We want a two-legged humanoid robot that runs. University teams want to enter road races and study running gaits, and today they strip down general-purpose humanoids that are too slow and too heavy. Plan on 100 a year. It should look like an adult in running trim, between 1.5 and 1.85 m tall, and pass an 800 mm doorway with its arms hanging. Aim for 52 kg ready to run. The arms only balance and wave. They carry no payload and need no hands.

It has to run at 10 km/h on dry asphalt, at 5 to 35 °C, and take 2.5 times its own weight on one foot at each step. Give it half an hour of running per battery, and let one person change the battery in five minutes with hand tools. Our chargers are 48 V. It wears ordinary size 42 running shoes, so teams can choose the tread. It carries its own computer and must see the road both ahead and close to its feet. There must be a stop on its body and another by radio. Either one cuts power to all joints but leaves the computer running. In training it hangs from a hoist with two hooks, so it needs two lifting points near the shoulders.

We have a normal robotics workshop with lathes, mills, grinding, a sheet laser and press brake, welding and several kinds of 3D printer. We also have regular suppliers for castings, forgings, extrusions, plastic and rubber moulding, gears, springs, surface finishing, circuit boards and cable sets.

**Design reasoning**

**What one running step asks of the leg**

At 52 kg, 2.5 times the weight is 2.5 × 52 × 9.81 = 1,275 N on one foot. I take a bent-knee mid-stance with the shank leaning 25°. The knee then stands 346 × sin 25° = 146 mm ahead of the ankle, which gives 186 N m. With the foot under the body's middle, the hip roll axis is 87 mm to the side and carries 111 N m. With the force under the ball of the foot, 88 mm ahead of the ankle, the ankle carries 112 N m.

Hip to ground is 715 mm, so 10 km/h needs 2.78 / 0.715 = 3.9 rad/s, or 223°/s, in stance. Swinging the leg forward through 60° in 0.2 s averages 300°/s. I want 600°/s or more at hip and knee.

Each leg gets three hip axes, a knee and two ankle axes. Each arm gets four axes and the neck two, 22 in all.

**Keeping mass near the hip**

A drive on the knee axis is the simple layout. But the knee's motor, gears and output bearing weigh 1.9 kg, and at 284 mm below the hip they add 0.16 kg m² to the swinging leg. At 128 mm they add 0.03. So the knee drive sits high in the thigh and works the shank through a link. The ankle drives likewise sit in the upper shank.

**One drive layout, four builds**

A single 6:1 gear stage would need about 8 N m from the motor for 47 N m at the hip. That motor is too large for a 94 mm thigh. Two or three planetary stages keep it small:

- Hip: 1.4 N m × 36, less losses, gives 47 N m rated. The gears allow 130 N m at peak, and 4,000 rpm gives 667°/s.
- Knee: 2.4 N m × 48 gives 105 N m rated and 300 N m at peak, at about 650°/s.
- Ankle: 0.42 N m × 60, and arm: 0.42 N m × 36, share one 60 mm frame.

Motors, gear sets and crossed roller bearings are bought. Housings are our own, so that each drive's output bearing can also carry its joint. Each drive has a magnet on the rotor and one on the output, both read by its own driver board.

**A hip held at both ends**

The roll drive sits behind the pelvis. If it carried the leg alone, its bearing would take 1,275 N at 81 mm. A front pin in a ball bearing, 149 mm ahead of the drive's bearing, shares that load. Both pelvis plates locate on dowels in one deck, so the two bearings line up.

The yaw drive stands in the cradle between them. The pitch drive is the drum of the thigh, held by a cheek on each side.

**A knee pulled by a link**

Crank and shank lever are both 36 mm, so they form a parallelogram and the knee turns as the drive does. At 300 N m the link carries 300 / 0.036 = 8.3 kN in mid-range. At both ends of the 137° travel it stands about 21° off the line of its lever and carries 23 kN. A longer crank would lower this but needs a deeper thigh.

The link is 42CrMo4 steel, 11 mm thick. The 16 mm pins are in double shear at 23,000 / (2 × 201) = 57 MPa. The link's eyes take 23,000 / (2 × 4 × 11) = 261 MPa before the notch; their fatigue and the pins' bending have to be worked out. The crank is one piece with the drive's hub and has a second bearing in the inner thigh.

**Two drives for one ankle, inside a shoe**

One drive per ankle axis would need a hip-sized drive for pitch. Instead two 60 mm drives lie across the shank, 67 mm apart, and push the foot through two rods. Together they give 128 N m in pitch. Working against each other they give 53 N m in roll, since the rods stand 23.5 mm either side of the middle. The rods carry about 1.1 kN each in mid-range and 1.4 kN at the ends of travel, against 6.8 kN for their rod ends.

The foot is a 7075 plate 6 mm thick that follows the insole, with an 18 mm keel. Full ankle torque puts 128 / 0.174 = 736 N on the toe tip. Where the keel ends, 48 mm behind the tip, that bends the plate to about 87 MPa.

**Trunk, arms and skins**

The trunk is a box of 6061 plates. A welded frame would have fewer parts, but it would need machining after welding to bring the hip bearings into line. The battery slides in from behind, above the roll drives. One depth camera looks ahead from the brow, and one in the chest looks 25° down.

An arm of about 3 kg held out at 0.25 m needs 7.4 N m against 14 N m rated. The arms end in rubber balls.

**Making a hundred a year**

Housings, noses and hubs are round and are turned. Most limb parts are milled from 7075, which suits 100 to 200 a year without casting patterns. The thigh is two milled halves with 4 mm walls, closed round its drives. Highly loaded pins and links are steel.

The skins are nearly all different, so moulds would stand idle. They are printed: PETG where a piece stands well on the bed, sintered PA12 where supports would fill it. Only the rubber ball gets a mould.

**Power, stop and cables**

The 48 V, 15 Ah pack holds 720 Wh. It feeds a board with two contactors in series and a fuse for each branch. The button on the back and the radio receiver each open both contactors. The computer's 12 V supply branches off ahead of them.

Power and data run from drive to drive. Each knee has its own feed. Cables cross the joints in loops, held on each side by a clip, a grommet, a tie or their plug.

**Order of assembly and service**

1. Build the drives on the bench. The knee drives get their output bearing and crank later, in the thigh.
2. Fit roll drives, cradles, yaw drives, deck and front plate, then the side plates, top beam and electronics.
3. Build each leg complete with its inner cheek, hang it on the bridge under the yaw drive and add the outer cheek.
4. Fit side shells, arms, chest plate, head and back cover.

Once the back cover is off, the chest plate comes off with six screws while the arms and side shells stay on. The battery is held by four screws below the back cover.

**Check against the brief**

- Height: met, 1,679 mm in shoes, of 1,500 to 1,850.
- Doorway: met, 616 of 800 mm over the elbows with hanging arms.
- Mass: missed. The parts add up to an estimated 59 kg, 7 kg over. The arms, trunk plates and limb parts must lose those 7 kg and whatever stronger ankle drives add; how thin each may get has to be worked out.
- 2.5 times the weight: missed at the ankle, otherwise to be tested. At 59 kg the force is 1,447 N. The knee needs 211 of 300 N m, hip roll 126 of 130 and the ankle 127 of 128. The ankle then has nothing left for roll, because both axes share the same drives. Even 52 kg would leave only 128 − 112 = 16 N m in pitch, which is worth 16 × 53 / 128 = 7 N m in roll, so the ankle drives need more peak torque; how much has to be worked out. Hip roll's 4 N m to spare hang on an estimated mass, so it needs the lighter robot too; hip pitch still lacks its sum.
- 10 km/h: missed for long runs; the gait is to be tested. Hip and knee exceed the 600°/s I want; whether the ankle's 380°/s suffices has to be worked out. With half-sine steps, each foot is down 31% of the time and the rms torque is 0.4 of the peak: 50 N m at hip roll against 47 rated, and 51 at the ankle against 45. Long runs need feet placed closer under the hips and less load on the ball of the foot, or a lighter robot, and ankle drives with more rated torque, since 52 kg still takes 0.4 × 112 = 45 N m.
- Half an hour: to be tested. It allows a mean of 1,440 W, or 30 A of the pack's 45 A.
- Battery change in five minutes: to be tested.
- 48 V and computer: met for the computer, on the bulkhead. The pack is 48 V, but the buyer must say whether the chargers suit lithium-ion cells.
- Shoes: missed in size. The drawn shoe is 259 mm long outside, but a size 42 last is 42 / 1.5 = 28 cm, so foot plate and former must be redrawn and the ankle's sums redone. Glue would make each change of tread a workshop job, so four M5 screws from below hold each shoe. They stand in 10 mm brass sleeves in the sole and are threaded into the foot plate, with their heads 18 mm above the ground. A new pair must first be drilled, with a template that comes in the box; after that it goes on and off with a hex key. The screws' hold on the foam has to be tested.
- Seeing the road: the brow camera covers the road ahead. How close to the feet the chest camera sees is to be tested.
- Stops: met in the circuit, to be tested on the robot.
- Lifting points: met for hanging. A drop into taut slings already pulls 2 × 59 = 118 kg, perhaps all on one eye, and an M6 eye is rated for only 75 kg. So two M8 eyes stand 192 mm apart, each rated for 140 kg in an upright pull. Slack adds to the pull: in a sling that stretches 100 mm under the whole robot, 40 mm of slack makes it 59 × (1 + √(1 + 2 × 40 / 100)) = 138 kg. The manual therefore asks for upright slings at least that soft, with no more slack. On an estimated mass 138 of 140 kg is too close, so larger eyes or less slack must come before release. A fall into the hoist is to be tested.
- Dry, 5 to 35 °C: to be tested. A fan vents the trunk; drive temperature on a hot day is open.

Still open: the joints have no brakes, so a stop lets the robot sink and the hoist must follow it in training. The driver boards short the motor windings when power goes, so that the joints yield slowly; a fall on the road, without a hoist, has to be tested and put to the buyer. The lighter parts, the stronger ankle drives and the foot for a true size 42 are not in the model below yet; all three hold up its release. The legs can touch if one hip turns inward alone, so the controller lets a hip turn inward only as far as the other leg leaves room. No hard stop limits shoulder pitch; one must be added. The cable loops at hip and shoulder bend tightly at the ends of travel and must be longer, and the knee feed runs close to its wire's limit at full load and needs thicker wire.

design.py (build123d, millimetres) builds the pieces and their assembly, and ends with product, the parts list, where each made piece names the folder of its shop programs. Its other words: bodies: what moves as one, the first standing still; joins: how the copies of a body hold; joints: a tree, each at 0 in the pose drawn; loops: pins that close a linkage; couples: gears, screws, belts and cables; order: each copy with the way it comes from, and how far; show: about six seconds of the product at work; yearly: how many are made in a year; spec: the ratings, loads, sizes and flows of such a product; drives: what moves each axis; tools: tool points with their payload; balances: it walks, flies, swims or balances; harnesses: wires and cables with their ends, holds and runs, cut to length. Part 1 of 5:

FILE: design.py
"""Links are drawn in their own frames, upright and for the robot's left side: x outward, -y forward, z up.
The torso's origin lies midway between the hip roll axes."""

import math
from bisect import bisect
from collections import defaultdict, namedtuple
from functools import cache
from itertools import accumulate
from types import SimpleNamespace

from build123d import *


X, Y, Z = Vector(1, 0, 0), Vector(0, 1, 0), Vector(0, 0, 1)
SIDES = {"left": 1, "right": -1}

# ---- Skeleton
HIP_X = 87
HIP_DROP = 118  # roll axis to pitch axis
THIGH = 284
SHANK = 346
ANKLE_HEIGHT = 85
SHOULDER_X, SHOULDER_Z = 268, 490
UPPER_ARM = 280
ELBOW_Y = -32
FOREARM = 232
NECK_Y, NECK_Z = 15, 657  # the head's pitch axis

# Degrees from straight legs and hanging arms; pitch is negative forward, roll and yaw are positive outward.
# Each is the range of one axis; the controller keeps limbs, chin and torso apart where several turn at once, and the legs also where one hip turns inward alone.
LIMITS = {"hip roll": (-18, 38), "hip yaw": (-45, 50), "hip pitch": (-115, 90), "knee": (0, 137), "ankle pitch": (-45, 30), "ankle roll": (-15, 15),
          "shoulder pitch": (-180, 90), "shoulder roll": (-20, 120), "arm twist": (-90, 90), "elbow": (-150, 15), "neck yaw": (-60, 60), "neck pitch": (-25, 25)}
POSE = {"left": {"hip roll": -2, "hip yaw": -4, "hip pitch": -25, "knee": 88, "ankle pitch": -24, "ankle roll": 0, "shoulder pitch": 15, "shoulder roll": 5, "arm twist": 2, "elbow": -95},
        "right": {"hip roll": -1, "hip yaw": -1, "hip pitch": -25, "knee": 52, "ankle pitch": -27, "ankle roll": 1, "shoulder pitch": 15, "shoulder roll": 3, "arm twist": 0, "elbow": -112}}

# ---- Fasteners: cap screws are class 12.9, set with medium threadlocker; dowels are pressed in, and in the limbs shut in between blind holes
PITCH = {2: 0.4, 2.5: 0.45, 3: 0.5, 4: 0.7, 5: 0.8, 6: 1}
CLEARANCE = {2: 2.4, 2.5: 2.9, 2.9: 3.4, 3: 3.4, 4: 4.5, 5: 5.5, 6: 6.6}
HEAD = {2: 3.8, 2.5: 4.5, 2.9: 5.5, 3: 5.5, 4: 7, 5: 8.5, 6: 10}
KEY = {2: 1.5, 2.5: 2, 3: 2.5, 4: 3, 5: 4, 6: 5}
LEAD_IN = 0.4
SLIP = 0.04  # comes off a pilot's diameter
PRESS = 0.04  # goes on a pressed pin's diameter
SLEEVES = {2.5: (2.8, 4, 6, 6), 3: (3.3, 4.6, 7, 6), 4: (4.4, 6, 9, 7), 5: (5.4, 7, 11, 10)}  # brass, under screws that clamp plastic: bore, outside, flange, length
SLEEVE_FLANGE = 1
SET_SCREW = (4, 5)
BOND = 0.05  # glue gap on a diameter
BALL_BEARINGS = {"688": (8, 16, 5, 10.6), "6801": (12, 21, 5, 14.9), "6804": (20, 32, 7, 23.8), "6902": (15, 28, 7, 19.2)}  # bore, outside, width, inner ring
BEARING_FITS = {size: (bore + 0.005, outside - 0.01, width) for size, (bore, outside, width, _) in BALL_BEARINGS.items()}  # journal k5, seat M7, width
RING_SLIP = 0.01  # seat H7 or journal g6, where no anvil can back a press: that ring slides home on retaining compound

# Screws at points of a joint face; way points to their heads, grip is what they clamp, sink the counterbore's depth.
Bolts = namedtuple("Bolts", "points way d length grip sink kind", defaults=(0, "ISO4762"))
DOWEL_D, DOWEL_L = 4, 12
DOWEL_PLAY = 0.03  # an oversize reamer, in the piece that slides onto the dowels
Dowels = namedtuple("Dowels", "points way d length", defaults=(DOWEL_D, DOWEL_L))


def circle_points(plane, d, angles):
    return [plane.from_local_coords((d / 2 * math.cos(math.radians(a)), d / 2 * math.sin(math.radians(a)), 0)) for a in angles]


def both_sides(*points):
    return [(k * x, y, z) for x, y, z in points for k in SIDES.values()]


def sided(v, k):
    x, y, z = v
    return Vector(k * x, y, z)


def mirrored(pattern, k=-1):
    return pattern._replace(points=[sided(p, k) for p in pattern.points], way=sided(pattern.way, k))


# ---- Drives: the nose's mounting face is z = 0, the hub points to +z, the sockets to +x
NOSE_LIP = 2
NOSE_PILOT = 2
RING_PILOT = 1.5  # the ring gear centres the nose on the housing
PEG_PLAY = 0.2  # the bore alone centres the ring gear; retaining compound fills the room round its pegs
# A shim ring is bought twice as thick as a nominal stack needs, for the output bearing may be 0.12 under its width and the pocket 0.1 over.
# It is peeled to stand proud by the nip, so that the nose's lip clamps the bearing's split ring and the ring gear; it is drawn as peeled.
SHIM_STOCK, SHIM, NIP = 0.6, 0.3, 0.03
JOURNAL_SHORT = 0.3  # the carrier clamps even the narrowest inner ring
SEAL_CORD = 1.5
AIR_GAP = 0.6
MAGNET_OVERHANG = 2
MAGNET_D, ENCODER_MAGNET, MAGNET_GAP = 4, 2, 0.4
POLE_RING, POLE_RING_BORE, POLE_RING_HUB = 24, 8, (10.4, 3.6)  # the rotor's ring has twenty poles, whose fields cancel on the axis, where the output is read
ENCODER_ROD, ROD_BUSH, HOLDER = 3, 4, (5.7, 6)
SHIELD_LIP = 1.2
ROTOR_FLOAT = 0.2
SUN_SHANK, SUN_SHANK_LENGTH, SUN_PRESS = 6, 20, 0.03
STAGE_WEB = 1.2
BOARD_RELIEF = 2.3
GAP_PAD, GAP_PAD_X = (15, 36, BOARD_RELIEF), -24
BOARD = 1.6
LEAD_ANGLES = (160, 180, 200)
HUB_ANGLES = range(0, 360, 60)
CARRIER_SCREW_ANGLES = (30, 150, 270)
PLANET_ANGLES = (90, 210, 330)
CORNER_ANGLES = (45, 135, 225, 315)
NOSE_SCREW_ANGLES = (90, 270)


def drive(**sizes):
    """A drive's sizes, and the stations along its axis that follow from them."""
    d = SimpleNamespace(**sizes)
    d.ratio = math.prod(ratio for ratio, _, _ in d.stages)
    d.journal, d.seat, d.bearing_width, _ = BALL_BEARINGS[d.bearing]
    d.journal_fit, d.seat_fit, _ = BEARING_FITS[d.bearing]
    d.roller_end = -NOSE_LIP - d.roller_width
    d.front = d.roller_end - RING_PILOT
    d.gear_end = d.roller_end - d.gear_length
    d.gear_bore = d.gear * 0.86
    d.stack_start = d.gear_end - d.web - 1 - d.winding
    d.stack_end = d.stack_start - d.stack
    d.rear = d.stack_end - d.winding - 2
    d.front_bearing = d.gear_end - 1 - d.bearing_width
    d.collar = d.stack_end - MAGNET_OVERHANG
    d.rear_bearing = d.collar - 1.5 - d.bearing_width
    d.tail = d.rear_bearing - POLE_RING_HUB[1]
    d.board = d.tail - MAGNET_GAP
    d.lid = d.board - d.room
    d.lip, d.pilot = d.hub + 0.4, d.hub + 7.4
    d.sockets = dict(zip(("J1", "J2"), sizes.get("sockets_at", (d.window / 4 - 0.5, 0.5 - d.window / 4))))
    d.lead_circle = (d.stator + d.stator_bore) / 2 - d.rim + 1.3
    d.carrier_screws = Bolts(circle_points(Plane.XY.offset(d.roller_end), d.carrier_circle, CARRIER_SCREW_ANGLES), Z, *d.carrier_screw)
    d.nose_screws = Bolts(circle_points(Plane.XY.offset(d.front), d.mount_circle, NOSE_SCREW_ANGLES), Z, *d.nose_screw)
    d.cover_screws = Bolts(circle_points(Plane.XY.offset(d.rear), (d.outside + d.stator) / 2, CORNER_ANGLES), -Z, *d.cover_screw)
    d.board_screws = Bolts(circle_points(Plane.XY.offset(d.board), d.board_d - 6.5, d.board_angles), -Z, *d.board_screw, BOARD)
    return d


# Stages of the gear sets, from the motor on: ratio, planets, face width
LARGE_FRAME = dict(size="Large", outside=96, roller_bore=50, roller_outside=80, roller_width=13, roller_circle=64.3, roller=4.9, shim=70, gear=80, peg=5, dowel=(DOWEL_D, DOWEL_L),
                   web=3, stator=85, stator_bore=63, rotor_bore=51, winding=5.5, rim=2.2, lead=2.6, awg=12, bearing="6801", hub=60.6, hub_circle=42, hub_screw=6, hub_thread=9, spigot=20,
                   spigot_height=3, carrier_circle=36, carrier_pin=6, carrier_screw=(5, 20, 14, 40), mount_circle=88, mount_angles=[22.5 + a for a in range(0, 360, 45)],
                   nose_screw=(3, 16, 11, 6), cover_screw=(3, 20, 14.5, 8), board_d=78, board_angles=(60, 130, 230, 300), board_screw=(2.5, 5), room=12.8, lid_wall=1.5, window=32, tongue=44, latch=15, notch=5)
SMALL_FRAME = dict(size="Small", outside=60, roller_bore=25, roller_outside=41, roller_width=8, roller_circle=32.7, roller=3, shim=36, gear=48, peg=3, dowel=(3, 8),
                   web=2.5, stator=50, stator_bore=35, rotor_bore=26, winding=4, rim=1.6, lead=1.4, awg=20, bearing="688", plate=5, hub=31.6, hub_circle=24, hub_screw=3, hub_thread=5, spigot=8,
                   spigot_height=2, carrier_circle=15, carrier_pin=4, carrier_screw=(3, 12, 8, 8), mount_circle=54, mount_screw=(3, 20, 1.8),
                   nose_screw=(2, 12, 8, 4), cover_screw=(2.5, 20, 13.3, 8), board_d=46, board_angles=(90, 270), board_screw=(2, 6), room=9.3, lid_wall=1.2, window=25, tongue=27, latch=11, notch=3.5,
                   motor="Small", driver="Small", stack=14, amps=3.5)
HIP_FRAME = dict(LARGE_FRAME, name="Hip", motor="Hip", stack=13, amps=12, gear_length=20, stages=((6, 3, 3), (6, 3, 7.3)), rod=50, plate=8, mount_screw=(4, 30, 3.8))
HIP = drive(**HIP_FRAME, driver="Large")
HIP_PITCH = drive(**HIP_FRAME, driver="Pitch", sockets_at=(5.5, -9.8))  # its board passes the ankles' own fused supply on
KNEE = drive(**LARGE_FRAME, name="Knee", motor="Knee", driver="Knee", stack=23, amps=27, gear_length=32, stages=((4, 4, 3.5), (4, 4, 6), (3, 6, 11.6)), rod=72, plate=4, mount_screw=(4, 25, -0.2))
SMALL = drive(**SMALL_FRAME, name="Small", gear_length=14, stages=((6, 3, 1.8), (6, 3, 4.5)), rod=45, mount_angles=CORNER_ANGLES)
ANKLE = drive(**SMALL_FRAME, name="Ankle", gear_length=19, stages=((5, 3, 1.5), (4, 4, 2.6), (3, 6, 6)), rod=50, mount_angles=(0, 180, *CORNER_ANGLES))
DRIVES = {"Large": HIP, "Hip": HIP, "Knee": KNEE, "Small": SMALL, "Ankle": ANKLE}  # the drive for which the parts of each name are drawn
SOCKET_PEGS = {"Mini-Fit": (6.6, (-4.2, 4.2)), "Mini-Fit 8": (6.6, (-6.3, 6.3)), "Micro-Fit": (4.6, (0,)), "XT60": (0, ())}  # behind the mouth, and beside its middle
DRIVER_PLUGS = {"Large": ("Mini-Fit", "Mini-Fit"), "Pitch": ("Mini-Fit 8", "Micro-Fit"), "Knee": ("XT60", "Micro-Fit"), "Small": ("Micro-Fit", "Micro-Fit")}
COVER_BOSS = (8, 0.6)  # in the middle of the small drives' covers
FIN_D, FIN_PITCH, FIN_GAP, FINS = 104, 4, 2, 10
KNEE_BOX = (58, 60, 8)


def mount_bolts(d, seat=Plane.XY):
    """Through the link's plate and the nose into the housing."""
    size, length, under_head = d.mount_screw
    return Bolts(circle_points(seat.offset(d.front), d.mount_circle, d.mount_angles), seat.z_dir, size, length, under_head - d.front, d.plate - under_head)


def hub_bolts(d, seat, length, thick):
    """Through a link of that thickness into the hub."""
    grip = length - d.hub_thread
    return Bolts(circle_points(seat.offset(d.plate + 1), d.hub_circle, HUB_ANGLES), seat.z_dir, d.hub_screw, length, grip, thick - grip)


def hub_threads(d):
    return hub_bolts(d, Plane.XY, d.hub_thread, 0)


def hub_dowels(d, seat):
    """They clock the link, and carry the peak torque should the screws' friction give."""
    return Dowels(circle_points(seat.offset(d.plate + 1), d.hub_circle, PLANET_ANGLES), seat.z_dir, *d.dowel)


def housing_dowels(d, seat):
    return Dowels(circle_points(seat.offset(d.front), d.mount_circle, NOSE_SCREW_ANGLES), seat.z_dir)


# ---- Pelvis and torso frame
FRAME_X = 106  # inner faces of the side plates
PLATE = 8
EDGE_X = FRAME_X + PLATE / 2
FRAME_FRONT, FRAME_REAR = -61, 65
FRONT_PLATE, FRONT_HALF, FRONT_LOW, FRONT_TOP, LUG = 10, 117, 61, 250, 23
FRONT_HOLES = [(HIP_X, 104), (HIP_X, 122), (HIP_X, 140), (HIP_X - 8, 36), (HIP_X + 8, 36)]  # in the floors of the front plate's pockets: x, z
DECK_Z, DECK = 70, 12
DECK_MID = DECK_Z + DECK / 2
BULKHEAD_LOW, BULKHEAD_TOP = 270, 430
BEAM_Z, BEAM, BEAM_HALF = 556, 10, 26
EYE_X, EYE_Z = 96, 574
BRACE, BRACE_LOW, BRACE_TOP = 3.04, 392, 474
BATTERY = (2 * FRAME_X - 2, 118, 120)
BATTERY_Y = FRAME_REAR - BATTERY[1] / 2
COMPUTER, COMPUTER_Z = (120, 40, 112), 345
POWER_BOARD, POWER_Z, STANDOFF = (192, 128), 352, 10
IMU, IMU_Z = (44, 14, 24), 230
RADIO, RADIO_X = (30, 14, 56), 83
RESISTOR, RESISTOR_FOOT = (40, 20, 115), (14, 2)
CAMERA = (90, 25, 25)
CAMERA_DIP = 25
CHEST_CAMERA = Plane((0, -85.5, 449), -X, -Z.rotate(Axis.X, CAMERA_DIP))  # its back; it lies upside down, with its lenses close behind the chest's slot
CAMERA_BOLTS = Bolts(both_sides((22.5, 0, 0)), Y, 3, 6, 3)  # the camera's own two M3, 45 apart
FAN, FAN_DEPTH, FAN_HOLES, FAN_Z = 60, 15, 50, 440

ROLL_SEAT = Plane((0, FRAME_REAR + HIP.plate, 0), X + Z, -Y)  # its plugs lean out of the battery's way
REAR_BOLTS = Bolts(both_sides((25, FRAME_REAR, DECK_MID), (55, FRAME_REAR, DECK_MID), (85, FRAME_REAR, DECK_MID)), Y, 5, 20, PLATE)
REAR_POST_BOLTS = Bolts(both_sides((EDGE_X, FRAME_REAR, DECK_MID)), Y, 4, 16, PLATE)
FRONT_BOLTS = Bolts(both_sides(*[(x, FRAME_FRONT, DECK_MID) for x in (17, 52, HIP_X)]), -Y, 5, 16, 4.8, 5.2)
REAR_DOWELS, FRONT_DOWELS = (Dowels(both_sides((70, y, DECK_MID)), -Y) for y in (FRAME_REAR, FRAME_FRONT))  # they line up the two bearings of each roll axis
DECK_DOWEL_SEAT = DOWEL_D - PRESS / 2  # the dowels are tight in the deck, and the plates slide onto them
DOWEL_SLOT = 5  # each plate has a hole and a slot, which takes up the scatter of the dowels' distance
POST_BOLTS = Bolts(both_sides(*[(EDGE_X, FRAME_FRONT, z) for z in (100, 120, 140, 160, 235)]), -Y, 4, 16, 5.8, 4.2)
DECK_BOLTS = Bolts([(FRAME_X, y, DECK_MID) for y in (-40, 2, 44)], X, 5, 20, PLATE)
BULKHEAD_BOLTS = Bolts([(FRAME_X, 0, z) for z in (BULKHEAD_LOW + 20, BULKHEAD_TOP - 15)], X, 4, 16, PLATE)
BEAM_BOLTS = Bolts(both_sides((EDGE_X, -18, BEAM_Z), (EDGE_X, 18, BEAM_Z)), Z, 4, 16, 5.8, 4.2)
BRACE_BOLTS = Bolts(both_sides((EDGE_X, FRAME_FRONT, BRACE_LOW + 10), (EDGE_X, FRAME_FRONT, BRACE_TOP - 10)), -Y, 4, 12, BRACE)
FAN_PLATE_BOLTS = Bolts([(x, FRAME_REAR, z) for x, _, z in BRACE_BOLTS.points], Y, 4, 12, BRACE)
BATTERY_BOLTS = Bolts(both_sides((EDGE_X, FRAME_REAR, 100), (EDGE_X, FRAME_REAR, 184)), Y, 4, 12, 4)
COMPUTER_BOLTS = Bolts(both_sides(*[(50, -PLATE / 2, COMPUTER_Z + z) for z in (-45, 45)]), Y, 3, 10, 4.8, 3.2)
POWER_BOLTS = Bolts([(x, PLATE / 2 + STANDOFF, POWER_Z + z) for x in (-90, -30, 30, 90) for z in (-58, 58)], Y, 3, 6, BOARD)
STANDOFF_STUDS = Bolts([(x, PLATE / 2, z) for x, _, z in POWER_BOLTS.points], Y, 3, 6, 0)
IMU_BOLTS = Bolts(both_sides((18, FRAME_FRONT, IMU_Z)), Y, 3, 8, 3)
RADIO_BOLTS = Bolts([(RADIO_X, -PLATE / 2, COMPUTER_Z + z) for z in (-24, 24)], -Y, 3, 8, 3)
RESISTOR_BOLTS = Bolts([(-RADIO_X, -PLATE / 2, COMPUTER_Z + z) for z in (-51, 51)], -Y, 4, 8, RESISTOR_FOOT[1])
WEDGE_BOLTS = Bolts(both_sides((11, FRAME_FRONT - BRACE, CHEST_CAMERA.origin.Z)), Y, 2.9, 13, BRACE, 0, "TAPPING")
FAN_BOLTS = Bolts(both_sides(*[(FAN_HOLES / 2, FRAME_REAR + BRACE, FAN_Z + z) for z in (-FAN_HOLES / 2, FAN_HOLES / 2)]), Y, 3, 18, FAN_DEPTH)

# ---- Hip
CRADLE_R, CRADLE_WALL, CRADLE_TOP = 58, 4, 28
YAW_SEAT = Plane((0, 0, -31), -X - Y, -Z)
YAW_HUB = Plane(YAW_SEAT.origin, X, -Z)
ROLL_HUB = Plane(ROLL_SEAT.origin, X, -Y)
ROLL_PIN, ROLL_PIN_HOLE, ROLL_JOURNAL = 12, (8, 5), BALL_BEARINGS["6902"][0] - RING_SLIP
FORK_TOP = YAW_SEAT.origin.Z - HIP.plate - 1
FORK_HALF, FORK_DEPTH, BRIDGE, ARCH, CHEEK, CHEEK_TOP, CHEEK_R = 48, 32, 24, 7, 10, 27, 38
CHEEK_SEAT = BALL_BEARINGS["6804"][1] + RING_SLIP
CRADLE_BOLTS = hub_bolts(HIP, ROLL_HUB, 18, 9)
BRIDGE_BOLTS = hub_bolts(HIP, YAW_HUB, 18, BRIDGE)
CHEEK_BOLTS = Bolts([(FORK_HALF, y, FORK_TOP - 10) for y in (-20, 0, 20)], X, 6, 16, 3.8, 6.2)
CHEEK_DOWELS = Dowels([(FORK_HALF, y, FORK_TOP - 15) for y in (-10, 10)], X)

# ---- Thigh
THIGH_HALF, THIGH_WALL, DRUM_R, KNEE_R = 47, 4, 50, 28
PITCH_SEAT = Plane((HIP.plate - THIGH_HALF, 0, 0), Y - Z, -X)
PITCH_HUB = Plane((HIP.plate - THIGH_HALF, 0, -HIP_DROP), Z, -X)
KNEE_DRIVE = (12, -128)
KNEE_SEAT = Plane((6, *KNEE_DRIVE), Y, -X)  # the outer thigh is this drive's nose; its sockets point to the rear
THIGH_SPLIT = KNEE_SEAT.origin.X - KNEE.plate
FIRST_FIN = KNEE_SEAT.origin.X - THIGH_HALF - 2
THIGH_OUTLINE = [(0, 0, DRUM_R), (-48, -47, -14), (250, -165, 293), (-12, -208, 30), (0, -THIGH, KNEE_R), (*KNEE_DRIVE, 53), (78, -58, -36)]  # circles: y, z, radius
KNEE_WINDOW = -213
CRANK, CRANK_LEAD, CRANK_CHEEK = 36, 17, 8  # the knee's parallelogram
CRANK_FACE = THIGH_SPLIT - 0.5
LINK_LENGTH = math.hypot(KNEE_DRIVE[0], THIGH + KNEE_DRIVE[1])
LINK_ANGLE = CRANK_LEAD + math.degrees(math.asin(KNEE_DRIVE[0] / LINK_LENGTH))  # between link and crank when the leg is straight
# At peak torque the link carries 8 kN in mid range and 23 kN at the range's ends; both its pins are in double shear
LINK_PIN, LINK_THICK, LINK_EYE, LINK_HALF = 16, 11, 13, 6.5
PIN_LENGTH, PIN_SEAT, PIN_GROOVE = 32, 12, 15
LINK_FACE = CRANK_FACE - CRANK_CHEEK - 1.2
LINK_SLOT = (LINK_FACE - LINK_THICK - 0.2, CRANK_FACE - CRANK_CHEEK)
PITCH_BOLTS = hub_bolts(HIP, PITCH_HUB, 12, CHEEK)
THIGH_BOLTS = Bolts([(THIGH_SPLIT, y, z) for y, z in ((-24, -60), (30, -58), (46, -176), (13, -196))], -X, 5, 40, 30, 25)
THIGH_DOWELS = Dowels([(THIGH_SPLIT, 3, -60), (THIGH_SPLIT, 13, -186)], X)
THIGH_VENT, THIGH_VENT_X, THIGH_VENT_Z = (36, 5.5), -24, (-50, -188)
KNEE_AXLE, KNEE_BUSH, KNEE_BUSH_LENGTH, KNEE_BUSH_WALL = 20, 23, 11.5, 1.5  # the inner bush takes three quarters of the link's force
KNEE_CHEEK = 14.4  # the thigh's walls from the knee up to the crank's room
KNEE_CAP, KNEE_CAP_FLANGE, KNEE_CAP_PILOT = 42, 5, 23
KNEE_CAP_BOLTS = Bolts(circle_points(Plane.XY, 33, CORNER_ANGLES), Z, 3, 8, 1.8, 3.2)
KNEE_CAP_SEATS = {name: Plane((k * (THIGH_HALF - KNEE_CAP_FLANGE), y, z), Y, X * k) for name, k, y, z in (("outer", 1, 0, -THIGH), ("inner", -1, 0, -THIGH), ("crank", -1, *KNEE_DRIVE))}

# ---- Shank and foot
SHANK_HALF, CALF, SHANK_JOINT = 31, 34, -200
CALF_HIGH, CALF_LOW = -90, -157
CALF_SLOT, CALF_SLOT_Y = (34, 5.5), -22
ANKLE_SEATS = {"upper": Plane((-SHANK_HALF, 0, CALF_HIGH), Y * 3 - Z * 4, -X), "lower": Plane((SHANK_HALF, 0, CALF_LOW), Y - Z, X)}
ANKLE_CRANK, ANKLE_CRANK_THICK, ANKLE_CRANK_BOSS = 56, 6, 5
FOOT_LEVER = (-Y * ANKLE_CRANK).rotate(Axis.X, -sum(LIMITS["ankle pitch"]) / 2)  # as long as the cranks, and square to the rods in mid range
BALL_WIDTH, BALL_SPACER, SPACER_D, SPACER_SEAT, ROD_END, ROD_ENGAGED, JAM_NUT, ROD_D = 9, 6, 12, 2, 30, 10, 3, 7.94
BALL_STAND = BALL_WIDTH / 2 + BALL_SPACER - SPACER_SEAT  # from a ball's centre to its crank or horn
SPACER_AT = Plane.XY.offset(-BALL_STAND - SPACER_SEAT)  # seen from its ball
BALL_BOLT = Bolts([SPACER_AT.origin], Z, 6, 30, BALL_WIDTH + 2 * BALL_SPACER)
ROD_X = SHANK_HALF + ANKLE.plate + 1 - ANKLE_CRANK_BOSS - BALL_STAND
ROD_LENGTH = {level: SHANK + seat.origin.Z for level, seat in ANKLE_SEATS.items()}
ANKLE_CRANK_BOLTS = hub_bolts(ANKLE, Plane.XY, 8, ANKLE_CRANK_THICK)
SHIN_HALF, SHIN_FLANGE = 13, 10
SHIN_BOLTS = Bolts(both_sides((20, -21, SHANK_JOINT), (20, 21, SHANK_JOINT)), -Z, 5, 16, SHIN_FLANGE)
SHIN_DOWELS = Dowels([(0, y, SHANK_JOINT) for y in (-21, 21)], Z)
CROSS, CROSS_THICK, ANKLE_LUG = 16, 18, 8.8  # inside the shoe
ANKLE_PIN, ROLL_SCREW, ROLL_SCREW_LENGTH, ROLL_WASHER = 12, 8, 50, 1.6  # both go right through the cross, the screw through the pin as well
LUG_FACE = CROSS + 1.1
FOOT_LUG = ROLL_SCREW_LENGTH / 2 - 0.2 - LUG_FACE
CROSS_SET_SCREW = Plane((0, 11, ROLL_SCREW / 2), X, Z)
INSOLE, FOOT_PLATE = -52, 6
FOOT_DECK = INSOLE + FOOT_PLATE
FOOT_OUTLINE = [(0, 28, 30), (0, -88, 38), (0, -142, 32), (0, -88, 38)]  # circles at heel, ball, toe and ball
# A keel from heel to toe joins the lugs of the roll axis to the rods' horn
KEEL, KEEL_FILLET, KEEL_ROOT, KEEL_HEEL, KEEL_TOE = 18, 4, 6.5, 50, -126
KEEL_TOP, KEEL_SADDLE, LUG_TOP, HORN_D = -13, -16, 10, 18  # the saddle lets the cross roll between the lugs
KEEL_WINDOW, KEEL_WINDOW_AT = (44, 14), (-6, -33)
FORMER_TOE, FORMER_TOP, FORMER_PLAY = -172, -14, 1
FORMER_BOLTS = Bolts(both_sides((26, -100, FOOT_DECK)), Z, 4, 12, SLEEVES[4][3], 40)
SOLE_BOLTS = Bolts(both_sides((20, 28, INSOLE), (26, -72, INSOLE)), -Z, 5, 16, SLEEVES[5][3], 30)  # from below, so that the shoe can be changed

# ---- Arm
SHOULDER_SEAT = Plane((178 - SHOULDER_X, 0, 0), -Z, X)
SHOULDER_HUB = Plane(SHOULDER_SEAT.origin, Y, X)
MOUNT_D = 78
MOUNT_BOLTS = Bolts(circle_points(Plane((FRAME_X + PLATE, 0, SHOULDER_Z), -Z, X), 69.5, CORNER_ANGLES), -X, 4, 16, PLATE)
SHAFT_D, SHAFT_SPIGOT, BRACKET_X, BRACKET_WALL, BRACKET_HALF = 30, 14, -46, 14, 20
SHAFT_LENGTH = BRACKET_X - SHOULDER_SEAT.origin.X - SMALL.plate - 1
SHAFT_BOLTS = hub_bolts(SMALL, SHOULDER_HUB, 50, SHAFT_LENGTH + BRACKET_WALL)
SHAFT_DOWELS = hub_dowels(SMALL, Plane.XY.offset(SHAFT_LENGTH))
ARM_ROLL_SEAT = Plane((0, 32, 0), -X, Y)
ARM_ROLL_HUB = Plane(ARM_ROLL_SEAT.origin, Z, Y)
YOKE, YOKE_Z, YOKE_BASE = 7, -56, 8
YOKE_BOLTS = hub_bolts(SMALL, ARM_ROLL_HUB, 8, YOKE)
TUBE_D, TUBE_BORE, TUBE_FLOOR, TUBE_SLOT, TUBE_SLOT_Z = 57, 46, 7, (45, 13), (-89, -141)
TUBE_SLOT_ANGLES = (30, 90, 150)
TUBE_BOLTS = Bolts(circle_points(Plane.XY.offset(YOKE_Z), (TUBE_D + TUBE_BORE) / 2, HUB_ANGLES), Z, 3, 10, 4.8, 3.2)
TWIST_SEAT = Plane((0, 0, -178), Y, Z)
ELBOW_SEAT = Plane((28, 0, 0), Y, X)
ELBOW_HUB = Plane(ELBOW_SEAT.origin, Z, X)
FOREARM_BOLTS = hub_bolts(SMALL, ELBOW_HUB, 8, 6)
FOREARM_BLOCK, FOREARM_HALF = (-36, -54), 20
FOREARM_D, FOREARM_WALL, FOREARM_PLAY, FOREARM_SOCKET, BALL_D, BALL_SOCKET = 28.575, 1.5, 0.125, 15, 60, 6

# ---- Shells, neck and head. Rows: height, half width, depth behind, depth in front, fullness
SHELL, SEAM = 3, 0.6
TORSO_ROWS = [(100, 120, 92, 100, 5), (160, 124, 94, 108, 4.6), (265, 135, 96, 117, 4), (322, 158, 102, 121, 3.1), (415, 167, 108, 122, 3),
              (470, 169, 105, 112, 2.9), (520, 166, 90, 90, 2.8), (558, 155, 63, 60, 2.7), (580, 137, 40, 36, 2.6), (592, 108, 22, 18, 2.5)]
SHOULDER_ROWS = [(140, 500, 72), (165, 496, 65), (182, 491, 58), (190, 489, 53)]  # x, centre height, radius
SHOULDER_ROOM = (149, 499, 69.5)  # the hollow's first row; it leaves a wall at the boss's root
SHOULDER_FACE = SHOULDER_ROWS[-1][0]
CHEST_OUTLINE = [(54, 131, 26), (89, 264, 200), (128, 352, 120), (137, 510, 0), (147, 610, 0)]  # x, z, corner radius
CHEST_BACK = 8
COLLAR_OUTLINE = [(72, 450, 30), (97, 515, 100), (116, 610, 0)]
COLLAR_RISE = (0, -7, 2)
NECK_HOLE = (148, 102, 44)
NECK_HOLE_Y = -6
COWL_ROWS = [(546, 71, 43, 55, 2.3), (580, 70, 42, 48, 2.1), (594, 57, 41, 35, 2), (606, 44, 40, 33, 2), (615, 40, 39, 32, 2), (621, 31, 31, 30, 2)]
GRILLE = Plane((0, -98, 521), X, Vector(0, -math.cos(math.radians(30)), math.sin(math.radians(30))))
GRILLE_PITCH, GRILLE_D, GRILLE_RINGS, GRILLE_HOLE, SPEAKER_SEAT = 49, 42, ((5.5, 6), (11.5, 10), (17.5, 16)), 3.4, 4.5
CAMERA_SLOT = [(0.5, 3, 74, 10), (25, 2.6, 97, 27)]  # it flares with the lenses' field: distance from the camera, rise, width, height
WAIST_Z, BACK_HALF = 266, 122
BELLY_OUTLINE = [(66, 116, 30), (108, 215, 0), (146, WAIST_Z - SEAM, 0)]
BELLY_TRIM = [(-82, 226, 0), (-40, 226, 0), (-40, 245, 0), (-66, 242, 40), (-82, 231, 0)]  # blunts the inner edge where it runs out on the flanks
ARM_CABLE_Z = 414
GROMMET_AT, GROMMET = Plane((164, 0, ARM_CABLE_Z), Y, X), (4.5, 16, 2)  # bore, hole, panel
STOP_AT, STOP_PANEL = Plane((0, 86, 510), X, Y), 3.2
STOP_TABS = (8.8, 13.3, -34)  # their two pitches, and their tips
CHEST_BOLTS = Bolts(both_sides((80, FRAME_FRONT - BRACE, BRACE_TOP + 8)), Y, 2.9, 13, BRACE, 0, "TAPPING")  # a driver reaches them over the bulkhead
CHEST_TOP_BOLTS = Bolts([(132, -8, 572)], Z, 2.9, 13, 4, 10, "TAPPING")
WAIST_BOLTS = Bolts(both_sides((44, FRAME_FRONT - FRONT_PLATE, 215)), Y, 2.9, 19, FRONT_PLATE, 0, "TAPPING")
BELLY_BOLTS = WAIST_BOLTS._replace(points=both_sides((96, FRAME_FRONT - FRONT_PLATE, 238), (69, FRAME_FRONT - FRONT_PLATE, 150)))
SHOULDER_SHELL_BOLTS = Bolts(circle_points(Plane((SHOULDER_X + SHOULDER_SEAT.origin.X + SMALL.plate, 0, SHOULDER_Z), -Z, X), 69.5, (90, 180, 270)), X, 3, 10, 3.8, 4)
FLANK_BOLTS = Bolts([(FRAME_X + PLATE, 30, 290)], X, 3, 10, 4, 50)
BACK_BOLTS = Bolts(both_sides((EDGE_X, FRAME_REAR, 300), (EDGE_X, FRAME_REAR, 486)), Y, 4, 12, 4, 40)
COWL_BOLTS = Bolts(both_sides((56, 0, BEAM_Z + BEAM)), -Z, 2.9, 19, BEAM, 0, "TAPPING")
NECK_D, BARREL_D, BARREL = 52, 42, (-58, 37)
ACTUATOR_D, ACTUATOR_LENGTH, ACTUATOR_FLANGE = 36, 46, 21
NECK_YAW_SEAT = Plane((0, 0, BEAM_Z + 5), Y, Z)
NECK_PITCH_SEAT = Plane((32, NECK_Y, NECK_Z), Y, X)
ACTUATOR_OUT, ACTUATOR_PILOT = 8, 2
NECK_YAW_BOLTS = Bolts(circle_points(NECK_YAW_SEAT, 30, CORNER_ANGLES), Z, 2.5, 8, 2.3, 2.7)
NECK_BOLTS = Bolts(circle_points(NECK_YAW_SEAT.offset(ACTUATOR_OUT), 14, (0, 120, 240)), Z, 3, 12, SLEEVES[3][3], 130)
BARREL_BOLTS = Bolts(circle_points(NECK_PITCH_SEAT.offset(-ACTUATOR_LENGTH), 28, CORNER_ANGLES), -X, 2.5, 12, SLEEVES[2.5][3], 60)
HEAD_ARM_X, HEAD_ARM, HEAD_ARM_HUB = NECK_PITCH_SEAT.origin.X + ACTUATOR_OUT - ACTUATOR_PILOT, 14, 24
HEAD_ARM_BOLTS = Bolts(circle_points(NECK_PITCH_SEAT.offset(ACTUATOR_OUT), 14, (0, 120, 240)), X, 3, 20, 15, 9)
HEAD_ROWS = [(623, 12, -58, 74, 2), (629, 27, -48, 81, 2.1), (645, 45, -34, 87, 2.2), (696, 71, 10, 95, 2.3), (750, 82, 58, 97, 2.3), (788, 82, 72, 91, 2.3),
             (815, 70, 62, 76, 2.2), (832, 51, 41, 57, 2.1), (842, 29, 18, 37, 2), (845.5, 9, -1, 19, 2)]
FACE_WINDOW = [(0, 633), (25, 643), (48, 682), (57, 725), (50, 747), (28, 755), (0, 756)]  # x, z
FACE_RECESS = [(0, 630), (28, 641), (53, 682), (64, 730), (59, 764), (35, 781), (0, 785)]
BROW_Y, CROWN_Z, CROWN_FLOOR = -64, 757, 3.5
HEAD_CUT = [(-62, 610, 0), (-34, 700, 150), (-14, CROWN_Z, 14), (110, CROWN_Z, 0), (110, 610, 0)]  # open behind the ring: y, z, corner radius
CAP_Z = 806
# The seam runs across the wall, so that visor and frame both end bluntly; behind it the visor lines the frame's cheeks
VISOR_SEAM = [(-120, 610, 0), (-71, 610, 0), (-75, 672, 150), (-67, 735, 200), (-53, 790, 40), (-46, CAP_Z, 10), (110, CAP_Z, 0), (110, 860, 0), (-120, 860, 0)]
LINING_TOP = 762
LINING_CUT = [(-110, 615, 0), (0, 615, 0), (0, 742, 0), (-50, 742, 0), (-50, LINING_TOP, 0), (-110, LINING_TOP, 0)]
LINING_OUTLINE = [(70, 610, 0), (70, 648, 0), (41, 648, 0), (59, 688, 150), (70, 738, 45), (65, LINING_TOP, 0)]
VISOR_GAP = 0.9  # takes up the scatter of both prints; they seat on the crown's three posts
LENSES = (-32, -14, 12, 32)
HEAD_CAMERA = (0, BROW_Y + 3 + CAMERA[1], 773.5)
HEAD_CAMERA_BOLTS = CAMERA_BOLTS._replace(points=[Vector(HEAD_CAMERA) + p for p in CAMERA_BOLTS.points])
HEAD_BOLTS = Bolts([(HEAD_ARM_X + HEAD_ARM / 2, NECK_Y + y, CROWN_Z) for y in (-7, 7)], Z, 5, 20, SLEEVES[5][3])
CROWN_BOLTS = Bolts([(0, 45, CAP_Z), *both_sides((48, -24, CAP_Z))], -Z, 2.9, 13, 5, 60, "TAPPING")

# Running shoe, size 42. Rows: distance ahead of the ankle, half width, underside, top, welt (the last three above the ground)
SHOE_ROWS = [(-72, 14, 14, 50, 30), (-62, 33, 4, 92, 28), (-40, 45, 0, 108, 26), (0, 49, 0, 112, 24), (50, 52, 0, 108, 22), (95, 55, 1, 86, 22),
             (135, 52, 10, 72, 28), (165, 41, 21, 67, 37), (181, 25, 31, 61, 44), (187, 8, 41, 54, 48)]
SHOE_COLLAR, SHOE_THROAT = (84, 47), -82  # width and rear end; front end
SHOE_BUMPER, SHOE_BUMPER_AT = (40, 20, 8), (-150, -50)  # width, height, corner; y, z
SHOE_WELT = [(90, INSOLE, 0), (-138, INSOLE, 60), (-215, INSOLE + 24, 0), (-215, -100, 0), (90, -100, 0)]

# ---- Cable clips: the screw's foot, the face's normal, the way from the cable to the screw, the cable's size
Clip = namedtuple("Clip", "at normal toward d")
CLIP_BAND, CLIP_WIDTH = 1.2, 10
WAIST_CLIPS = {"leg": Clip((FRAME_X + PLATE, -14, 112), X, -Y, 16), "hip": Clip((FRAME_X + PLATE, 40, 112), X, Y, 13)}
POST_CLIPS = {"leg post": Clip((EDGE_X, FRAME_REAR, 264), Y, Z, 16), "hip post": Clip((EDGE_X, FRAME_REAR, 212), Y, -Z, 13)}
FORK_CLIP = Clip((FORK_HALF + CHEEK, 0, -72), X, Y, 11)
KNEE_CLIP = Clip(KNEE_SEAT.from_local_coords((-10, -25, KNEE.lid - KNEE.lid_wall - KNEE_BOX[2])), X, -Y.rotate(Axis.X, 20), 11)
CRADLE_CLIP = Clip((-CRADLE_R, 0, 12), -X, -Z, 6)
SHOULDER_CLIP = Clip((BRACKET_X + 5, -BRACKET_HALF, -14), -Y, X, 4)
NAPE_CLIP = Clip((20, BEAM_HALF, BEAM_Z + BEAM / 2), Y, X, 4)
THIGH_CLIP = Clip((THIGH_HALF, 8, -222), X, -Y, 6)
CALF_CLIP = Clip((SHANK_HALF, -17, -52), X, Y, 6)


def clip_bolts(clip):
    return Bolts([clip.at], clip.normal, 4, 8, 2 * CLIP_BAND)


# ---- Electrics
PINS = {"Micro-Fit": ("+48V", "GND", "CANH", "CANL"), "Mini-Fit": ("+48V", "GND", "CANH", "+48V", "GND", "CANL"), "XT60": ("GND", "+48V"),
        "Mini-Fit 8": ("+48V", "GND", "CANH", "ANKLE", "+48V", "GND", "CANL", "GND")}
KNEE_CAN = ("CANH", "CANL", "CANH", "CANL")  # in and out
ANKLE_OUTLET = ("ANKLE", "GND", "CANH", "CANL")
# The power board's branches; amps is what their drives take at rated torque and full speed, or the controller's limit on hips and arms
Branch = namedtuple("Branch", "plug fuse amps bus")
BRANCHES = {f"{side} {limb}": Branch(plug, fuse, amps, bus or n) for n, side in enumerate(SIDES, 1)
            for limb, plug, fuse, amps, bus in (("knee", "XT60", 30, 27, 0), ("leg", "Mini-Fit 8", 15, HIP.amps, 0), ("hip", "Mini-Fit", 20, 16, 0), ("arm", "Micro-Fit", 5, 4, 3))}
BRANCHES["neck"] = Branch("Micro-Fit", 2, 0.5, 3)
ANKLE_AMPS, ANKLE_FUSE, ANKLE_CONTACT = 2 * ANKLE.amps, 7.5, 8.5  # a leg's two ankle drives have a fuse and a pin of their own in its socket, and Micro-Fit contacts for AWG18
BRAKE_FUSE = 15
POWER_SOCKETS = {name: (f"J{i}", at) for i, (name, at) in enumerate({
    "battery": (-7.5, -55), "left knee": (-89, -42), "left leg": (-72, -40), "left hip": (-51, -40), "right knee": (82, -42), "right leg": (60, -40), "right hip": (43, -40),
    "left arm": (-72, 20), "right arm": (69, 20), "neck": (-48, 34), "computer": (20, 38), "data": (32, 42), "stop button": (-14, 30), "receiver": (-32, 42), "fan": (48, 42),
    "brake resistor": (79, 47), "thermostat": (60, 52)}.items(), 1)}


# ---- Sketch and feature helpers; they work in the builder that is open
def side_view(x):
    """Sketch in (y, z); extrudes toward +x."""
    return Plane.YZ.offset(x)


def front_view(y):
    """Sketch in (x, z); extrudes toward -y."""
    return Plane.XZ.offset(-y)


def top_view(z):
    return Plane.XY.offset(z)


def belt(circles, mode=Mode.ADD):
    """The outline that runs anticlockwise round circles (u, v, radius); it passes inside those with a negative radius."""
    spans = []
    for (*a, ra), (*b, rb) in zip(circles, circles[1:] + circles[:1]):
        run = Vector(*b) - Vector(*a)
        way = run.normalized().rotate(Axis.Z, math.degrees(math.asin((ra - rb) / run.length)))
        spans.append((Vector(*a) + way.cross(Z) * ra, Vector(*b) + way.cross(Z) * rb, way))
    edges = []
    for (start, end, way), (onward, _, _) in zip(spans, spans[1:] + spans[:1]):
        edges.append(Edge.make_line(start, end))
        if (onward - end).length > 1e-6:
            edges.append(Edge.make_tangent_arc(end, way, onward))
    add(Face(Wire(edges)), mode=mode)


def contour(corners, mode=Mode.ADD):
    """A polygon through (u, v, corner radius)."""
    points, bends = [Vector(u, v) for u, v, _ in corners], []
    for i, (_, _, radius) in enumerate(corners):
        come, go = (points[i] - points[i - 1]).normalized(), (points[(i + 1) % len(points)] - points[i]).normalized()
        back = radius * math.tan(math.radians(come.get_angle(go)) / 2)
        bends.append((points[i] - come * back, come, points[i] + go * back))
    edges = []
    for (start, come, end), onward in zip(bends, bends[1:] + bends[:1]):
        if (end - start).length > 1e-6:
            edges.append(Edge.make_tangent_arc(start, come, end))
        edges.append(Edge.make_line(end, onward[0]))
    add(Face(Wire(edges)), mode=mode)


def symmetric(half):
    return [*half, *[(-u, v, radius) for u, v, radius in reversed(half)]]


def oval(half):
    """A smooth outline through these points and their mirror images."""
    points = [*half, *[(-u, v) for u, v in half[-2:0:-1]]]
    add(Face(Wire([Edge.make_spline([Vector(p) for p in points], periodic=True)])))


def turned(profile):
    """Revolves (diameter, z) about z; a third number chamfers that corner."""
    corners, points = [Vector(p[0] / 2, p[1]) for p in profile], []
    for i, corner in enumerate(corners):
        near = (corners[i - 1], corners[(i + 1) % len(corners)])
        points += [corner + (n - corner).normalized() * profile[i][2] for n in near] if len(profile[i]) > 2 else [corner]
    with BuildSketch(Plane.XZ) as half:
        add(Face(Wire.make_polygon(points)))
    revolve(half.sketch, Axis.Z)


def rounds(points, way, d, start, end, mode=Mode.ADD):
    """A cylinder at each point, from start to end along way."""
    with Locations(*[Plane(Vector(p) + way * (start + end) / 2, z_dir=way) for p in points]):
        Cylinder(d / 2, abs(end - start), mode=mode)


def holes(points, way, d, start, end):
    rounds(points, way, d, start, end, Mode.SUBTRACT)


def bores(points, way, d, depth):
    """Seats with a lead-in, sunk into the face that looks along way."""
    holes(points, way, d, -depth, 0)
    with Locations(*[Plane(Vector(p) - way * LEAD_IN / 2, z_dir=way) for p in points]):
        Cone(d / 2, d / 2 + LEAD_IN, LEAD_IN, mode=Mode.SUBTRACT)


def clearance(*patterns):
    for b in patterns:
        holes(b.points, b.way, CLEARANCE[b.d], 0, b.grip)
        if b.sink:
            holes(b.points, b.way, HEAD[b.d] + 0.6, b.grip, b.grip + b.sink)


def tapped(*patterns, through=0):
    """Threads go two pitches past the screw's tip, and the tap drill two more."""
    for b in patterns:
        depth = through or b.length - b.grip + 2 * PITCH[b.d]
        holes(b.points, b.way, b.d, -depth, 0)
        if not through:
            holes(b.points, b.way, b.d - PITCH[b.d], -depth - 2 * PITCH[b.d], -depth)


def piloted(*patterns):
    """Holes for screws that form their own thread in plastic."""
    for b in patterns:
        holes(b.points, b.way, 2.3, b.grip - b.length - 1.5, 0)


def dowelled(*patterns):
    for pins in patterns:
        depth = pins.length / 2 + 0.5
        holes(pins.points, pins.way, pins.d, -depth, depth)


def slid_on(*patterns):
    """Holes of the piece that slides onto pressed dowels."""
    dowelled(*[pins._replace(d=pins.d + DOWEL_PLAY) for pins in patterns])


def hole_and_slot(pins, thick):
    """Through a plate that slides onto two dowels far apart; the slot points at the hole."""
    (hole, slot), d = map(Vector, pins.points), pins.d + DOWEL_PLAY
    holes([hole], pins.way, d, -thick, thick)
    with BuildSketch(Plane(slot, hole - slot, pins.way)) as opening:
        SlotOverall(DOWEL_SLOT, d)
    extrude(opening.sketch, thick, both=True, mode=Mode.SUBTRACT)


def sleeved(*patterns):
    """Seats of the flanged sleeves that keep the screws' preload off the plastic."""
    for b in patterns:
        _, outside, flange, _ = SLEEVES[b.d]
        holes(b.points, b.way, outside, 0, b.grip)
        holes(b.points, b.way, flange + 0.6, b.grip - SLEEVE_FLANGE, b.grip + b.sink)


def set_screw_hole(tip):
    holes([tip.origin], tip.z_dir, SET_SCREW[0], -1, SET_SCREW[1] + 2)


def drive_seat(d, seat):
    """Pilot bore and screw holes in the plate that carries a drive."""
    bores([seat.origin], -seat.z_dir, d.pilot, d.plate)
    clearance(mount_bolts(d, seat))


def hub_seat(d, seat, bolts):
    """Pilot, screw and dowel holes in the link that a hub turns."""
    bores([seat.offset(d.plate + 1).origin], -seat.z_dir, d.spigot, bolts.grip + bolts.sink)
    clearance(bolts)
    slid_on(hub_dowels(d, seat))


def placed(bolts, at):
    """A pattern of a drive or link, seen from the frame in which that lies at "at"."""
    plane = Plane(at)
    return bolts._replace(points=[plane.from_local_coords(Vector(p)) for p in bolts.points], way=plane.from_local_coords(bolts.way) - plane.origin)


def keyhole(diameter, width, reach, corner=2):
    """A round room with a window toward +u."""
    r, v = diameter / 2, width / 2 + corner
    u = math.sqrt((r + corner + 0.01) ** 2 - v ** 2)
    belt([(0, 0, r), (u, -v, -corner), (reach, -width / 2, 0), (reach, width / 2, 0), (u, v, -corner)])


def board_room(d, seat, bolts=None):
    """The room of a driver board and its plugs in whatever closes the drive's rear."""
    with BuildSketch(seat.offset(d.lid)) as room:
        keyhole(d.board_d + 1, d.window, d.outside)
    extrude(room.sketch, d.room, mode=Mode.SUBTRACT)
    with BuildSketch(seat.offset(d.lid)) as notch:  # open over the plugs, for their latches and a thumb
        with Locations((d.tongue - d.latch, 0)):
            RectangleRounded(d.outside / 2, d.window, d.notch, align=(Align.MIN, Align.CENTER))
    extrude(notch.sketch, -4, mode=Mode.SUBTRACT)
    clearance(bolts or placed(d.cover_screws, seat.location))


def prism(view, corners, depth, grow=0):
    with BuildPart() as tool:
        with BuildSketch(view):
            contour(corners)
            if grow:
                offset(amount=grow)
        extrude(amount=depth)
    return tool.part


def section(x, y0, y1, z0, z1, above, below, mid):
    """A superellipse across X, widest at mid; above and below say how full its halves are (2: an ellipse)."""
    y, half, edges = (y0 + y1) / 2, (y1 - y0) / 2, []
    for high, power in ((z1 - mid, above), (z0 - mid, below)):
        turns = [k * math.pi / 400 for k in range(401)]
        rise = [abs(math.sin(t)) ** (2 / power) if 0 < k < 400 else 0 for k, t in enumerate(turns)]
        fine = [Vector(x, y + half * math.copysign(abs(math.cos(t)) ** (2 / power), math.cos(t)), mid + high * r) for t, r in zip(turns, rise)]
        run = [0, *accumulate((b - a).length for a, b in zip(fine, fine[1:]))]
        spots = [(bisect(run, s := run[-1] * k / 12) - 1, s) for k in range(1, 12)]
        points = [fine[0], *(fine[i] + (fine[i + 1] - fine[i]) * ((s - run[i]) / (run[i + 1] - run[i])) for i, s in spots), fine[-1]]
        ways = [Z * math.copysign(run[-1] / 12, way * high) for way in (1, -1)]
        edges.append(Edge.make_spline(points, ways, parameters=list(range(13)), scale=False))
    return Wire(edges)

def lofted(rows, at, count=22):
    """A smooth solid through sections, taken at even steps on curves that never overshoot the rows."""
    steps = [math.hypot(b[0] - a[0], max(abs(v - u) for u, v in zip(a[1:5], b[1:5]))) for a, b in zip(rows, rows[1:])]
    rates = [[(v - u) / h for u, v in zip(a, b)] for a, b, h in zip(rows, rows[1:], steps)]
    slopes = [rates[0], *([2 * p * q / (p + q) if p * q > 0 else 0 for p, q in zip(a, b)] for a, b in zip(rates, rates[1:])), rates[-1]]
    wires = []
    for i in range(count):
        s, k = i * sum(steps) / (count - 1), 0
        while k < len(steps) - 1 and s > steps[k]:
            s, k = s - steps[k], k + 1
        t, h = s / steps[k], steps[k]
        row = [(1 + 2 * t) * (1 - t) ** 2 * a + t * (1 - t) ** 2 * h * p + t * t * (3 - 2 * t) * b + t * t * (t - 1) * h * q for a, b, p, q in zip(rows[k], rows[k + 1], slopes[k], slopes[k + 1])]
        wires.append(at * section(*row))
    return Solid.make_loft(wires)


def upright(rows, wall=0):
    """The body of upright rows, or the room inside a wall of that thickness."""
    laid = []
    for i, (z, half, back, front, full) in enumerate(rows):
        low, high = rows[max(i - 1, 0)], rows[min(i + 1, len(rows) - 1)]
        lean = math.atan2(low[3] - high[3], high[0] - low[0])
        inset = wall * math.cos(lean)
        laid.append((z - wall * math.sin(lean), inset - half, half - inset, inset - back, front - inset, full, full, (front - back) / 2))
    return lofted(laid, Plane((0, 0, 0), Z, -Y))


# ---- Shells
@cache
def torso_skin(wall=0):
    return upright(TORSO_ROWS, wall)


@cache
def torso_shell():
    return torso_skin() - torso_skin(SHELL)


def shoulder_boss(wall=0):
    with BuildPart() as boss:
        for x, z, radius in [SHOULDER_ROOM, *SHOULDER_ROWS[1:]] if wall else SHOULDER_ROWS:
            with BuildSketch(Plane((x - wall, 0, z), -Z, X)):
                Circle(radius - wall * 0.7)
        loft()
        if not wall:
            fillet(boss.edges().sort_by(Axis.X)[-1], 4)
    return boss.part


def chest_zone(grow=0):
    return prism(front_view(CHEST_BACK + grow), symmetric(CHEST_OUTLINE), 160, grow)


def back_zone(grow=0):
    return prism(front_view(150), symmetric([(BACK_HALF, WAIST_Z, 0), (BACK_HALF, 610, 0)]), 150 - CHEST_BACK - SEAM + 2 * grow, grow)


def neck_zone(grow=0):
    with BuildPart() as zone:
        with BuildSketch(top_view(545)):
            with Locations((0, NECK_HOLE_Y)):
                RectangleRounded(NECK_HOLE[0] + 2 * grow, NECK_HOLE[1] + 2 * grow, NECK_HOLE[2] + grow)
        extrude(amount=90)
    return zone.part


def shell_posts(bolts, d, length):
    """Posts from the frame out to the middle of the shell's wall."""
    with BuildPart() as posts:
        rounds(bolts.points, bolts.way, d, 0, length)
        add(torso_skin(SHELL / 2), mode=Mode.INTERSECT)
    return posts.part


def eye_notches(toward):
    """Open toward the seam, so that a shell slides past the lifting eyes."""
    with BuildSketch(top_view(BEAM_Z)) as notches:
        with Locations((EYE_X, toward), (-EYE_X, toward)):
            RectangleRounded(39, 23 + 2 * abs(toward), 9)
    extrude(notches.sketch, 50, mode=Mode.SUBTRACT)


CHEST_ON_BED = Location(Plane((0, 0, 0), Y * math.cos(math.radians(32.4)) + Z * math.sin(math.radians(32.4)), X)).inverse()  # on edge, along the printer's diagonal
IN_POWDER = Rot(35, 0, 0)  # collar plate and visor nest closest in the sinter bed at this tilt
SHELL_IN_POWDER = {side: Rot(0, -6 * k, 0) for side, k in SIDES.items()}


def nested(piece, tilt=IN_POWDER):
    with BuildPart() as tilted:
        add(piece.moved(tilt))
    return tilted.part


def make_collar_plate():
    with BuildPart() as plate:
        add(torso_skin().moved(Location(COLLAR_RISE)))
        add(prism(front_view(-22), symmetric(COLLAR_OUTLINE), 160), mode=Mode.INTERSECT)
        add(torso_skin().moved(Pos(0, -0.12, 0.08)), mode=Mode.SUBTRACT)  # leaves room for the glue
        add(neck_zone(), mode=Mode.SUBTRACT)
        holes([GRILLE.origin], GRILLE.z_dir, GRILLE_D, -25, -SPEAKER_SEAT)
        with BuildSketch(GRILLE.offset(-20)):
            with GridLocations(GRILLE_PITCH, 0, 3, 1):
                for radius, count in GRILLE_RINGS:
                    with PolarLocations(radius, count):
                        Circle(GRILLE_HOLE / 2)
        extrude(amount=26, mode=Mode.SUBTRACT)
    return nested(plate.part)


def camera_slot(wall=0):
    with BuildPart() as slot:
        for ahead, rise, wide, high in CAMERA_SLOT:
            with BuildSketch(Plane(CHEST_CAMERA.from_local_coords((0, -CAMERA[1] - ahead, -rise)), X, -CHEST_CAMERA.y_dir)):
                RectangleRounded(wide + 2 * wall, high + 2 * wall, 4 + wall)
        loft()
    return slot.part


def make_chest_plate():
    with BuildPart() as bezel:
        add(camera_slot(2.5))
        add(torso_skin(SHELL / 2), mode=Mode.INTERSECT)
    with BuildPart() as pads:  # fill the shoulders' corners, for the screws into the side shells
        with Locations(both_sides(Vector(CHEST_TOP_BOLTS.points[0]) + X * 15)):
            Box(40, 120, 30, align=(Align.CENTER, Align.CENTER, Align.MIN))
        add(torso_skin(SHELL / 2), mode=Mode.INTERSECT)
    with BuildPart() as plate:
        add([torso_shell(), pads.part])
        add(chest_zone(), mode=Mode.INTERSECT)
        add(neck_zone(), mode=Mode.SUBTRACT)
        eye_notches(10)
        add([bezel.part, shell_posts(CHEST_BOLTS, 12, -80), shell_posts(WAIST_BOLTS, 12, -80)])
        piloted(CHEST_BOLTS, WAIST_BOLTS)
        clearance(CHEST_TOP_BOLTS, mirrored(CHEST_TOP_BOLTS))
        add(camera_slot(), mode=Mode.SUBTRACT)
        holes([GRILLE.origin + X * GRILLE_PITCH * k for k in (-1, 0, 1)], GRILLE.z_dir, GRILLE_D + 1, -25, 5)
    with BuildPart() as on_bed:
        add(plate.part.moved(CHEST_ON_BED))
        with Locations((153, 336.3, 0)):  # the tips are blunted to the printer's bed
            Box(340.4, 341.6, 300, mode=Mode.INTERSECT)
    return on_bed.part


@cache
def make_left_side_shell():
    with BuildPart() as lug:  # reaches under the chest plate's shoulder
        with Locations(Vector(CHEST_TOP_BOLTS.points[0]) - Z * 7):
            Box(40, 8, 6, align=(Align.MIN, Align.CENTER, Align.MAX))
        add(torso_skin(SHELL / 2) + shoulder_boss(SHELL / 2), mode=Mode.INTERSECT)
        rounds(CHEST_TOP_BOLTS.points, Z, 9, -13, 0)
    with BuildPart() as shell:
        add(torso_skin())
        add(shoulder_boss())
        add(torso_skin(SHELL), mode=Mode.SUBTRACT)
        add(shoulder_boss(SHELL), mode=Mode.SUBTRACT)
        with Locations((60, -10.8, WAIST_Z)):  # the seams' foremost and hindmost tips are blunted
            Box(200, 199.6, 400, align=(Align.MIN, Align.CENTER, Align.MIN), mode=Mode.INTERSECT)
        add(chest_zone(SEAM), mode=Mode.SUBTRACT)
        add(back_zone(SEAM), mode=Mode.SUBTRACT)
        rounds(SHOULDER_SHELL_BOLTS.points, X, 9, 0, 5)
        add([shell_posts(FLANK_BOLTS, 11, 60), lug.part])
        clearance(SHOULDER_SHELL_BOLTS, FLANK_BOLTS)
        piloted(CHEST_TOP_BOLTS)
        holes([(SHOULDER_FACE, 0, SHOULDER_Z)], X, SHAFT_D + 4, -6, 1)
        rounds([GROMMET_AT.origin], X, GROMMET[1] + 9, 0, GROMMET[2])  # a flat panel for the grommet
        holes([GROMMET_AT.origin], X, GROMMET[1] + 5, GROMMET[2], 8)
        holes([GROMMET_AT.origin], X, GROMMET[1] + 5, -4, 0)
        holes([GROMMET_AT.origin], X, GROMMET[1], 0, GROMMET[2])
    return nested(shell.part, SHELL_IN_POWDER["left"])


def other_hand(piece):
    with BuildPart() as twin:
        add(mirror(piece, Plane.YZ, mode=Mode.PRIVATE))
    return twin.part


def make_right_side_shell():
    return other_hand(make_left_side_shell())
